**Background**

Cell laboratories grow suspension cells in small batches and compare many cultures side by side. They need a sterile, single-use 24-well flat-bottom culture plate with a lid. It is filled by pipette, incubated for days, spun, and read from below on inverted microscopes and plate readers. Users complain that outer wells dry out first, and that spills and condensation carry cells between wells.

**Goals**

- 24 wells in 4 rows of 6, each with at least 1.5 cm² of flat floor and 3.0 mL to the brim; normal fill is 0.5 to 1 mL.
- Each tip of a multichannel pipette in use enters its well centrally.
- Outer wells dry little faster than inner ones. A spill or condensation stays out of neighbouring wells.
- The lid admits gas, keeps dust out, fits one way round only and lifts with less than 0.5 N.
- Closed sets stack five high without sliding.

**Constraints**

- 1,000,000 sets a year, at no more than €0.80 a set before packing and sterilising.
- Footprint to ANSI/SLAS 1: 127.76 x 85.48 mm, ±0.25 mm, corner radius 1.6 to 4.8 mm.
- Pipette tips are spaced 9 mm apart.
- Closed height up to 26 mm; empty set up to 70 g.
- Well undersides at least 1 mm above the bench, and still clear of it when spun at 500 g with 1 mL a well, lid on, standing on the plate's foot.
- A 15 N squeeze from fingers or a gripper.
- Use from -20 to 60 °C; outside wiped with 70% ethanol; sterilised in its pack by irradiation, up to 25 kGy.
- We are a laboratory-ware maker with a toolroom, thermoforming, clean-room moulding, welding, die cutting, printing and packing. Regular suppliers cover resins, films, glass, elastomers, coatings, machined parts and contract sterilising.

## Design

**Twenty-four wells in a fixed footprint**

The footprint and the pipette settle most of the plan. With tips 9 mm apart, every second tip can serve a well if the pitch is 18 mm. Spreading the wells to 19.3 mm would fill the footprint better, but over six columns the outer tips would stand 2.5 x 1.3 = 3.25 mm off centre. I take 18 mm, so the well centres span 90 x 54 mm.

A bore of 15.6 mm at the mouth and a depth of 17.7 mm hold 3.3 mL with 0.5° of draft. The floor radius is then 7.65 mm. After the 0.25 mm corner fillet, 1.7 cm² is truly flat.

The well wall is 0.6 mm at the mouth and thickens downward. A 1.0 mm wall would add about 24 x π x 17.2 x 17.7 x 0.4 = 9,200 mm³, or nearly 10 g, and take the set over 70 g. It would also leave only 0.4 mm between neighbouring rims, where I now have 1.2 mm.

The heights add up from the bench: 1.5 mm of clearance, 1.2 mm of floor, 17.7 mm of well, 0.6 mm to the lid's ceiling, 1.0 mm of panel and 1.1 mm of stacking rim. That makes 23.1 mm.

**Water round the wells**

The usual remedy for drying is to fill the outer wells with water. In a 4 x 6 plate that gives up 16 wells and leaves 8. A gasketed lid would slow drying too, but it would shut out the gas the cells need.

So I put the water between the wells. They rise as separate chimneys from one flat floor, inside a surrounding moat wall. Wells hung from a continuous top deck would leave nowhere for water, and a spill would run across the deck into the next mouth. Here it drops into the moat.

The moat wall follows the outer wells in waves, 11.2 mm from their centres at the top, which leaves 2.8 mm of water beside each outer rim. Outside it, a flat deck at 19.8 mm joins an upper wall. That wall stands on a shoulder at 13.3 mm, and below the shoulder is the wider base skirt.

The floor has to survive the centrifuge. At 500 g the samples alone press with 0.024 x 500 x 9.81 = 118 N. Between chimneys the bare floor acts as a hinge: an 18 mm strip has a second moment of 18 x 1.2³/12 = 2.6 mm⁴. A web 0.8 mm thick and 10.5 mm high has 0.8 x 10.5³/12 = 77 mm⁴ on its own. I put 38 of them from well to well. They stop 7.2 mm below the rims, so that the water can still join above them.

A squeeze lands on the 1.3 mm skirt. Ribs in line with the wells, six on each long side and four on each end, carry it to the moat wall. Taking 15 N midway between ribs on a simple 18 mm span, the moment is 15 x 18/4 = 68 N·mm. On a 12.3 x 1.3 mm section that gives about 20 MPa, roughly half of what polystyrene bears.

**A lid that breathes and goes on one way**

The lid is loose, held by its weight. A snap fit would need more force to open, and the cultures would be jolted.

Two 7.5 mm chamfers at one end of the upper wall match two in the lid. If the lid is turned end for end, its chamfers land on the plate's square corners and that end stands 5.7 mm high, which nobody will miss.

Eight pads, 1.2 mm high, rest on the deck and hold the vent open. Air enters through 0.8 mm between skirt edge and shoulder, rises beside the upper wall, crosses the deck and passes over the rims. Dust would have to climb and turn twice.

Under the panel, 24 ridges of 17 mm mean diameter pin the condensation, one over each well. They clear the rims by 0.3 mm. Eight tapered guides inside the skirt limit sliding to about 0.35 mm a side, so each ridge stays with its well. Four small feet keep the lid's edge 0.4 mm off a bench.

The stacking rim on the panel enters the next plate's skirt with 0.4 mm of play a side. The ribs of that plate end 0.8 mm above its foot and 16 of them land on the 1.1 mm rim, so its skirt hangs 0.3 mm above the panel. Air passes there and through 30 mm breaks in the rim's long sides.

**One resin, two straight pulls**

The €0.80 aim speaks against polycarbonate, which is tougher but dearer. Polypropylene is too hazy to read through. Clear medical polystyrene stays clear under irradiation, stands 60 °C and serves both pieces. Thermoforming would stretch the sheet thinnest at the well bottoms, where I need it flat, and could not form the lid's narrow pads, so both are injection moulded. At about 20 s a shot, a single-cavity plate tool runs 1,000,000 x 20/3600 = 5,600 hours a year, which one press can do.

The same price aim speaks against slides, so everything draws straight, with 1° on the main walls and 0.5° on wells, webs and ribs. The hard place is along the long sides. At each wave crest only 0.4 to 0.6 mm would remain between moat wall and upper wall, too thin for a tool blade. There I join the two walls over 5.5 mm, then core the joint from above with a 3.5 mm bay, leaving one shared wall of about 1 mm and no thick lump to sink.

The plate is fed by an edge gate at the foot of its chamfered end, away from the well floors and the gripped sides. The lid is fed at the middle of its panel, where a dimple 2.5 mm wide and 0.2 mm deep sinks the gate's stub; the next plate's floor passes 1.8 mm above the panel. Writing fields 0.1 mm deep are moulded into the square ends, and a 0.05 mm step round each well marks 1 mL.

Nothing is bought in but resin, packing and sterilising. The pieces are cooled flat and blown clean with ionised air. The plate stands on its skirt, the chamfers are matched, and the lid goes down in one straight move before sealing and sterilising.

**What holds, and what I still owe**

- Wells: met, 24 with 1.7 cm² flat and 3.3 mL. Tips: met, centred at 18 mm pitch. Readers set up for 19.3 mm need their own plate definition.
- Footprint: met as drawn at the foot, 127.6 x 85.3 mm with R2 corners; draft narrows the skirt above it. I sit low in the band, with only 0.09 and 0.07 mm to the lower limits, so shrinkage must be held closely: 0.1% more takes 0.13 and 0.09 mm and misses both. The drawn size must move to mid-band before the tool is cut.
- Closed height: met, 23.1 mm. Mass: met, 63 g.
- Bench clearance: met at rest, 1.5 mm.
- Spinning: to be tested. I estimate 0.6 mm of floor sag at 500 g without the lid's load. The lid's 1 mm panel will sag through its 0.3 mm gap and rest on the rims, closing the vents and perhaps smearing condensation. The panel needs stiffening, or stops that hold its ridges off the rims, and the floor sag must be worked out again with the lid's load and any water left in the moat.
- Squeeze: met by the sum above for a grip spread over the skirt's height, about 20 MPa, or 23 MPa at the writing field. A narrow gripper pad low on the skirt is to be tested.
- Lid: one way only, met; lift, met at 0.15 N dry against 0.5 N, but to be measured with condensation between ridges and rims. Gas exchange and dust: to be tested.
- Drying, spills and condensation: to be tested. Below the web tops the 15 inner pockets must be filled and emptied singly.
- Stacking: to be tested five high. After its lead-in, the rim gives only 0.3 mm of upright face against sliding.
- Temperature: met at 60 °C, as polystyrene softens only near 90 °C; to be tested at -20 °C, where water in the wells and moat freezes. Ethanol and irradiation: to be tested on moulded parts, since polystyrene can craze under stress.
- Price: not costed; resin, press time, tools and labour have yet to be added up against the €0.80. One resin, no slides and no third part serve it.

The tool keeps some thin steel, about 0.7 mm at the blade tips beside the shared walls and 1.1 to 1.2 mm between the wells above the webs. That is the price of a moat in this footprint.

design.py (build123d, millimetres) builds the pieces and their assembly, and ends with product, the parts list, where each made piece names the folder of its shop programs. Its other words: bodies: what moves as one, the first standing still; joints: a tree, each at 0 in the pose drawn; after: joints that move first; loose: taken away before the rest moves; order: each copy with the way it comes from, and how far; show: about six seconds of the product at work; yearly: how many are made in a year; spec: the ratings, loads, sizes and flows of such a product; turn: leaves its place by turning.

FILE: design.py
"""24-well flat-bottom culture plate with lid: two mouldings of clear polystyrene.

The wells are untreated, for cells in suspension; the set is sterilised by irradiation in its peel pack.
"""
from math import acos, asin, cos, degrees, pi, radians, sin, sqrt, tan

from build123d import *


# Frame of the plate
LENGTH, WIDTH, CORNER_R = 127.6, 85.3, 2.0  # ANSI/SLAS 1 microplate footprint
CLOSED_H = 23.1
SHOULDER_Z, DECK_Z = 13.3, 19.8
SHOULDER = 2.0  # the upper wall is set in by this
BODY_L, BODY_W, BODY_R = LENGTH - 2 * SHOULDER, WIDTH - 2 * SHOULDER, 1.5
KEY = 7.5  # two chamfers let the lid seat one way only
WALL = 1.0
SKIRT_T = 1.3  # the base skirt takes the grip
EDGE_R = 0.3
ROOT_R, RIB_R = 0.25, 0.2  # inside corners, and the roots of the ribs
DRAFT, FINE_DRAFT = 1.0, 0.5
RIB_ROOT, RIB_START = 0.9, 10.5  # the ribs start this far out from the outer wells' centres
RIB_Z = 0.8  # in a stack the ribs stand on the rim of the lid below, and air passes under the skirt
BRIDGE_W = 5.5  # over this width the moat shares the upper wall
BAY_R = 0.8  # corners of the moat's bay in each bridge
FIELD_W, FIELD_Z, FIELD_DEPTH = 42.0, 1.0, 0.1  # matt writing fields as shallow recesses

# Wells and moat
COLUMNS, ROWS, PITCH = 6, 4, 18.0  # every second channel of a 9 mm pipette
RIM_Z, BORE, WELL_WALL = 20.4, 15.6, 0.6  # bore and wall at the mouth; 3.3 mL to the brim
UNDER_Z = 1.5  # the floor clears the bench
FLOOR_T = 1.2
FLOOR_Z = UNDER_Z + FLOOR_T
MARK_ML, MARK_STEP = 1.0, 0.05  # volume mark, a step round each well
MOAT_R, MOAT_BLEND = 11.2, 7.0
WEB_T, WEB_H = 0.8, 10.5  # webs from well to well stiffen the floor for the centrifuge

# Lid; its heights count from the edge of its skirt
LID_PLAY, LID_WALL, LID_R = 0.5, 1.2, 2.5  # SBS lid: inside 1.0 over the upper wall
LEAD_IN = 0.5  # in the skirt's mouth and on the stacking rim
LAND = LID_WALL - LEAD_IN
CEILING, PANEL_T, STACK_H = 6.9, 1.0, 1.1  # the rings clear the well rims by 0.3
PANEL_Z = CEILING + PANEL_T
SEAT_Z = CLOSED_H - PANEL_Z - STACK_H
LID_GROW = LID_PLAY + LID_WALL
LID_L, LID_W = BODY_L + 2 * LID_GROW, BODY_W + 2 * LID_GROW
STACK_PLAY, STACK_T, STACK_GAP = 0.4, 1.0, 30.0  # the rim enters the skirt of the next plate
RING_D, RING_ROOT, RING_CREST, RING_H = 17.0, 0.5, 0.3, 0.3  # 0.5 apart, each over the rim of its own well
GUIDE_X, GUIDE_Y, GUIDE_SET = 50.0, 31.5, 0.6
GUIDE_R, GUIDE_H, GUIDE_TAPER = 0.5, 3.8, 5.5  # the guides run out into the skirt
PAD_W, PAD_L = 0.7, 5.0  # pads keep the vent open, and stay on the deck if the lid lands 3 aside
PAD_H = SEAT_Z + CEILING - DECK_Z
FOOT_L, FOOT_W, FOOT_H, FOOT_TAPER = 2.0, 0.6, 0.4, 5.0
DIMPLE_D, DIMPLE_H, DIMPLE_TAPER = 2.5, 0.2, 45.0

PARK_X, PARK_Y, PARK_TURN = 74.0, 34.0, 54.0
PARK_TILT = degrees(asin(RIM_Z / (LID_W - LAND)))
PARK = Vector(PARK_X, PARK_Y, LID_W / 2 * sin(radians(PARK_TILT)))
PARKED = Location(PARK) * Rot(Z=-PARK_TURN) * Rot(X=-PARK_TILT)

HALF_TURN, HALF_TILT = radians(PARK_TURN / 2), radians(PARK_TILT / 2)
SWING = 2 * degrees(acos(cos(HALF_TURN) * cos(HALF_TILT)))
SWING_AXIS = Vector(tan(HALF_TILT) / tan(HALF_TURN), -tan(HALF_TILT), 1).normalized()
HOVER = Vector(0, 0, PARK.dot(SWING_AXIS) / SWING_AXIS.Z)
PIVOT = (PARK + HOVER) / 2 + SWING_AXIS.cross(HOVER - PARK) / (2 * tan(radians(SWING / 2)))
LIFT = 25.0
SHUT = SEAT_Z - HOVER.Z
RAISED = SHUT + LIFT

# Handling: where the fingers go, and the forces in N
PLATE_GRIP = [0, -WIDTH / 2, SHOULDER_Z / 2]
LID_GRIP = list((PARKED * Pos(-LID_L / 2, 0, PANEL_Z / 2)).position)
LID_EDGE = list((PARKED * Pos(-GUIDE_X, -LID_W / 2, PANEL_Z / 2)).position)
LID_N, SET_N, SQUEEZE_N = 0.15, 0.62, 15
SWING_CURVE = [[0, 0.03], [SWING, 0.01]]  # the share of the lid's weight that lies along its way


def keyed_outline(grow, radius):
    """Outline of the upper wall with its two chamfers, grown all round."""
    x, y, key = BODY_L / 2 + grow, BODY_W / 2 + grow, KEY + grow * (2 - sqrt(2))
    with BuildSketch() as outline:
        Polygon((-x, -y), (x - key, -y), (x, key - y), (x, y - key), (x - key, y), (-x, y), align=None)
        fillet(outline.vertices(), radius)
    return outline.sketch


def moat_outline(grow):
    """Wavy outline that follows the outer wells, grown all round."""
    with BuildSketch() as outline:
        Rectangle((COLUMNS - 1) * PITCH, (ROWS - 1) * PITCH)
        with GridLocations(PITCH, PITCH, COLUMNS, ROWS):
            Circle(MOAT_R + grow)
        cusps = [v for v in outline.vertices() if 0 in (round(v.X, 3) % PITCH, round(v.Y, 3) % PITCH)]
        fillet(cusps, MOAT_BLEND - grow)
    return outline.sketch


def bars(size_x, size_y, columns=1, rows=1):
    """Strips at the pitch of the wells."""
    with BuildSketch() as strips:
        with GridLocations(PITCH, PITCH, columns, rows):
            Rectangle(size_x, size_y)
    return strips.sketch


def hanging(outline, top, depth, taper):
    """A prism that hangs from the height top and narrows downward."""
    with BuildPart() as prism:
        extrude(outline, amount=depth, dir=(0, 0, 1), taper=taper)
    return Pos(Z=top) * Rot(X=180) * prism.part


def edges_at(builder, z):
    """The edges that lie level at the height z."""
    return builder.edges().filter_by(Plane.XY).filter_by_position(Axis.Z, z - 0.01, z + 0.01)


def writing_field(length, height):
    """Cutter for the field on the square end of a skirt; it runs out at the top, so it draws."""
    with BuildSketch() as outline:
        with Locations((-length / 2 + height * tan(radians(DRAFT)) + FIELD_DEPTH, 0)):
            Rectangle(WALL, FIELD_W, align=(Align.MAX, Align.CENTER))
    return hanging(outline.sketch, height, height - FIELD_Z, DRAFT)


def well_chimney():
    """One well, with its floor at z = 0."""
    depth, slope = RIM_Z - FLOOR_Z, tan(radians(FINE_DRAFT))
    inner, outer = BORE / 2, BORE / 2 + WELL_WALL
    floor_r, foot_r = inner - depth * slope, outer + depth * slope + MARK_STEP
    mark_h = MARK_ML * 1000 / (pi * floor_r ** 2)
    mark_r = outer + (depth - mark_h) * slope
    with BuildPart() as well:
        with BuildSketch(Plane.XZ) as wall:
            Polygon((floor_r, 0), (foot_r, 0), (mark_r + MARK_STEP, mark_h), (mark_r, mark_h),
                    (outer, depth), (inner, depth), align=None)
            fillet(wall.vertices().group_by(Axis.Y)[-1], WELL_WALL / 4)
            Rectangle(foot_r + 1.5 * ROOT_R, FLOOR_T / 2, align=(Align.MIN, Align.MAX))
            fillet(wall.vertices().group_by(Axis.Y)[1].sort_by(Axis.X)[1:3], ROOT_R)
        revolve(axis=Axis.Z)
    return well.part


def condensation_ring():
    """One low ridge that hangs from z = 0."""
    with BuildPart() as ring:
        with BuildSketch(Plane.XZ):
            with Locations((RING_D / 2, 0)):
                Polygon((-RING_ROOT / 2, 0), (-RING_CREST / 2, -RING_H), (RING_CREST / 2, -RING_H),
                        (RING_ROOT / 2, 0), align=None)
        revolve(axis=Axis.Z)
    return ring.part


def make_plate():
    tub_h, upper_h = DECK_Z - UNDER_Z, DECK_Z - SHOULDER_Z
    with BuildSketch() as ribs:
        add(bars(RIB_ROOT, WIDTH, columns=COLUMNS))
        add(bars(LENGTH, RIB_ROOT, rows=ROWS))
        Rectangle((COLUMNS - 1) * PITCH + 2 * RIB_START, (ROWS - 1) * PITCH + 2 * RIB_START, mode=Mode.SUBTRACT)
    with BuildSketch() as bays:
        add(bars(BRIDGE_W - 2 * WALL, BODY_W - 2 * WALL, columns=COLUMNS))
        fillet(bays.vertices(), BAY_R)
    web_l = PITCH - BORE - WELL_WALL
    with BuildSketch() as webs:
        add(bars(WEB_T, web_l, COLUMNS, ROWS - 1))
        add(bars(web_l, WEB_T, COLUMNS - 1, ROWS))

    with BuildPart() as plate:
        # Base skirt and keyed upper wall
        with BuildSketch():
            RectangleRounded(LENGTH, WIDTH, CORNER_R)
        extrude(amount=SHOULDER_Z, taper=DRAFT)
        with BuildSketch(Plane.XY.offset(SHOULDER_Z)):
            add(keyed_outline(0, BODY_R))
        extrude(amount=upper_h, taper=DRAFT)
        fillet(edges_at(plate, SHOULDER_Z) + edges_at(plate, DECK_Z), EDGE_R)
        add(writing_field(LENGTH, SHOULDER_Z), mode=Mode.SUBTRACT)

        # Hollow underside
        with BuildPart(mode=Mode.SUBTRACT) as hollow:
            with BuildSketch():
                RectangleRounded(LENGTH - 2 * SKIRT_T, WIDTH - 2 * SKIRT_T, CORNER_R - SKIRT_T)
            extrude(amount=SHOULDER_Z - WALL, taper=DRAFT)
            fillet(edges_at(hollow, SHOULDER_Z - WALL), ROOT_R)
            with BuildSketch(Plane.XY.offset(SHOULDER_Z - WALL)):
                add(keyed_outline(-WALL, BODY_R - WALL))
            extrude(amount=upper_h, taper=DRAFT)
            fillet(edges_at(hollow, DECK_Z - WALL), ROOT_R)
            # It leaves the moat's tub, bridges where the tub runs into the upper wall, and the ribs
            add(hanging(moat_outline(WALL), DECK_Z, tub_h, DRAFT), mode=Mode.SUBTRACT)
            fillet(edges_at(hollow, UNDER_Z), WALL)
            bridges = bars(BRIDGE_W, WIDTH, columns=COLUMNS)
            add(hanging(bridges, DECK_Z, upper_h + WALL, FINE_DRAFT), mode=Mode.SUBTRACT)
            add(hanging(ribs.sketch, DECK_Z, DECK_Z - RIB_Z, FINE_DRAFT), mode=Mode.SUBTRACT)
            fillet([edge for edge in hollow.edges(Select.NEW) if edge.bounding_box().size.Z > upper_h / 2], RIB_R)

        # Moat, with a bay that cores out each bridge
        add(hanging(moat_outline(0), DECK_Z, DECK_Z - FLOOR_Z, DRAFT), mode=Mode.SUBTRACT)
        fillet(edges_at(plate, FLOOR_Z), ROOT_R)
        with BuildPart(mode=Mode.SUBTRACT) as cores:
            add(hanging(bays.sketch, DECK_Z, upper_h, FINE_DRAFT))
            fillet(edges_at(cores, SHOULDER_Z), ROOT_R)

        # Wells, and the webs between them
        with Locations((0, 0, FLOOR_Z)), GridLocations(PITCH, PITCH, COLUMNS, ROWS):
            add(well_chimney())
        extrude(Pos(Z=FLOOR_Z + WEB_H) * webs.sketch, amount=WEB_H, dir=(0, 0, -1), taper=-FINE_DRAFT)
    return plate.part


def make_lid():
    stack_grow, stack_z = SHOULDER - SKIRT_T - STACK_PLAY, PANEL_Z + STACK_H
    across_l, across_w = BODY_L + 2 * GUIDE_SET, BODY_W + 2 * GUIDE_SET
    with BuildSketch() as guides:
        with GridLocations(2 * GUIDE_X, across_w, 2, 2):
            Circle(GUIDE_R)
        with GridLocations(across_l, 2 * GUIDE_Y, 2, 2):
            Circle(GUIDE_R)
    with BuildSketch() as pads:
        with GridLocations(2 * GUIDE_X, across_w - PAD_L, 2, 2):
            Rectangle(PAD_W, PAD_L)
        with GridLocations(across_l - PAD_L, 2 * GUIDE_Y, 2, 2):
            Rectangle(PAD_L, PAD_W)
    with BuildSketch() as feet:
        with GridLocations(LID_L - LAND, 2 * GUIDE_Y, 2, 2):
            SlotOverall(FOOT_L, FOOT_W, rotation=90)
    with BuildSketch() as dimple:
        Circle(DIMPLE_D / 2)

    with BuildPart() as lid:
        # Panel and skirt
        with BuildSketch():
            add(keyed_outline(LID_GROW, LID_R))
        extrude(amount=PANEL_Z, taper=DRAFT)
        fillet(edges_at(lid, PANEL_Z), EDGE_R)
        with BuildSketch():
            add(keyed_outline(LID_PLAY, LID_R - LID_WALL))
        extrude(amount=CEILING, taper=DRAFT, mode=Mode.SUBTRACT)
        fillet(edges_at(lid, CEILING), ROOT_R)
        chamfer(lid.faces().sort_by(Axis.Z)[0].inner_wires()[0].edges(), LEAD_IN)
        add(writing_field(LID_L, PANEL_Z), mode=Mode.SUBTRACT)
        add(hanging(dimple.sketch, PANEL_Z, DIMPLE_H, DIMPLE_TAPER), mode=Mode.SUBTRACT)

        # Stacking rim, broken on both long sides to let air between stacked plates
        with BuildPart() as rim:
            with BuildSketch(Plane.XY.offset(PANEL_Z)):
                add(keyed_outline(stack_grow, BODY_R))
            extrude(amount=STACK_H, taper=DRAFT)
            chamfer(edges_at(rim, stack_z), LEAD_IN)
            opening = keyed_outline(stack_grow - STACK_T, BODY_R - STACK_T)
            add(hanging(opening, stack_z, STACK_H, DRAFT), mode=Mode.SUBTRACT)
            add(hanging(bars(STACK_GAP, WIDTH), stack_z, STACK_H, DRAFT), mode=Mode.SUBTRACT)

        # A condensation ring over each well
        with Locations((0, 0, CEILING)), GridLocations(PITCH, PITCH, COLUMNS, ROWS):
            add(condensation_ring())

        # Guides centre the lid, pads stop it, and feet keep its edge off the bench
        add(hanging(guides.sketch, CEILING, GUIDE_H, GUIDE_TAPER))
        add(hanging(pads.sketch, CEILING, PAD_H, DRAFT))
        add(hanging(feet.sketch, 0, FOOT_H, FOOT_TAPER))
    return lid.part


if __name__ == "__main__":
    plate, lid = make_plate(), make_lid()
    assembly = Compound(children=[
        Location((0, 0, 0)) * plate,  # Plate-1
        PARKED * lid,  # Lid-1
    ])

product = {
    "name": "24-well flat-bottom culture plate with lid",
    "yearly": 1000000,
    "pieces": {
        "Plate": {"folder": "plate", "material": "PS medical", "finish": "clear"},
        "Lid": {"folder": "lid", "material": "PS medical", "finish": "clear"},
    },
    "bodies": {"plate": ["Plate-1"], "lid": ["Lid-1"]},
    "joints": [{"name": "lid", "type": "turn-slide", "on": "plate", "moves": "lid", "loose": True,
                "at": list(PIVOT), "axis": [0, 0, 1], "about": list(SWING_AXIS),
                "range": {"slide": [SHUT, RAISED], "turn": [0, SWING]}, "after": {"lid.turn": SWING}}],
    "order": [{"put": ["Plate-1"]}, {"put": ["Lid-1"], "from": [0, 0, 1], "travel": LIFT}],
    "show": [{"move": {"lid.turn": SWING, "lid.slide": RAISED}, "seconds": 1.5},
             {"move": {"lid.slide": SHUT}, "seconds": 1},
             {"move": {"lid.slide": SHUT}, "seconds": 1},
             {"move": {"lid.slide": RAISED}, "seconds": 1},
             {"move": {"lid.turn": 0, "lid.slide": 0}, "seconds": 1.5}],
    "spec": {
        "grams": 63,
        "mates": [["Plate-1", "SBS plate"], ["Plate-1", "SBS top"], ["Lid-1", "SBS lid"]],
        "wetted": ["Plate-1", "Lid-1"], "meets": ["water", "ethanol"], "range_c": [-20, 60],
        "rcf": 500,  # standing on its skirt, with 1 mL in each well
        "loads": [{"on": "Plate-1", "newtons": SQUEEZE_N, "way": [0, 1, 0], "at": PLATE_GRIP}],
        "acts": [
            {"act": "plate grip", "mate": "gripper", "grip": "Plate-1", "at": PLATE_GRIP,
             "curve": [[0, 0], [0.1, SQUEEZE_N]], "source": "usual squeeze, 5 to 15 N"},
            {"act": "lower the set into a nest", "mate": "SBS nest", "grip": "Plate-1", "at": PLATE_GRIP,
             "curve": [[0, -SET_N], [LIFT, -SET_N]], "source": "worked"},
            {"act": "plate lid off", "joint": "lid.slide", "from": SHUT, "to": RAISED, "grip": "Lid-1",
             "at": LID_GRIP, "hold": "Plate-1",
             "curve": [[SHUT, LID_N], [RAISED, LID_N]], "source": "worked"},
            {"act": "lean the lid on the plate's corner", "joint": "lid.turn", "from": SWING, "to": 0,
             "grip": "Lid-1", "at": LID_EDGE, "hold": "Plate-1",
             "curve": [[turn, -force] for turn, force in reversed(SWING_CURVE)], "source": "worked"},
            {"act": "lower a pipette tip to a well's floor", "mate": "tip 1000", "hold": "Plate-1",
             "at": [PITCH / 2, -PITCH / 2, RIM_Z],
             "curve": [[0, 0], [RIM_Z - FLOOR_Z, 0], [RIM_Z - FLOOR_Z + 0.1, 1]], "source": "estimated"},
            {"act": "bring the lid over the plate", "joint": "lid.turn", "from": 0, "to": SWING,
             "grip": "Lid-1", "at": LID_EDGE, "hold": "Plate-1",
             "curve": SWING_CURVE, "source": "worked"},
            {"act": "plate lid on", "joint": "lid.slide", "from": RAISED, "to": SHUT, "grip": "Lid-1",
             "at": LID_GRIP, "hold": "Plate-1",
             "curve": [[RAISED, -LID_N], [SHUT, -LID_N]], "source": "worked"},
            {"act": "stack on another set", "mate": "SBS lid", "grip": "Plate-1", "at": PLATE_GRIP,
             "curve": [[0, -SET_N], [RIB_Z, -SET_N]], "source": "worked"},
        ],
    },
}
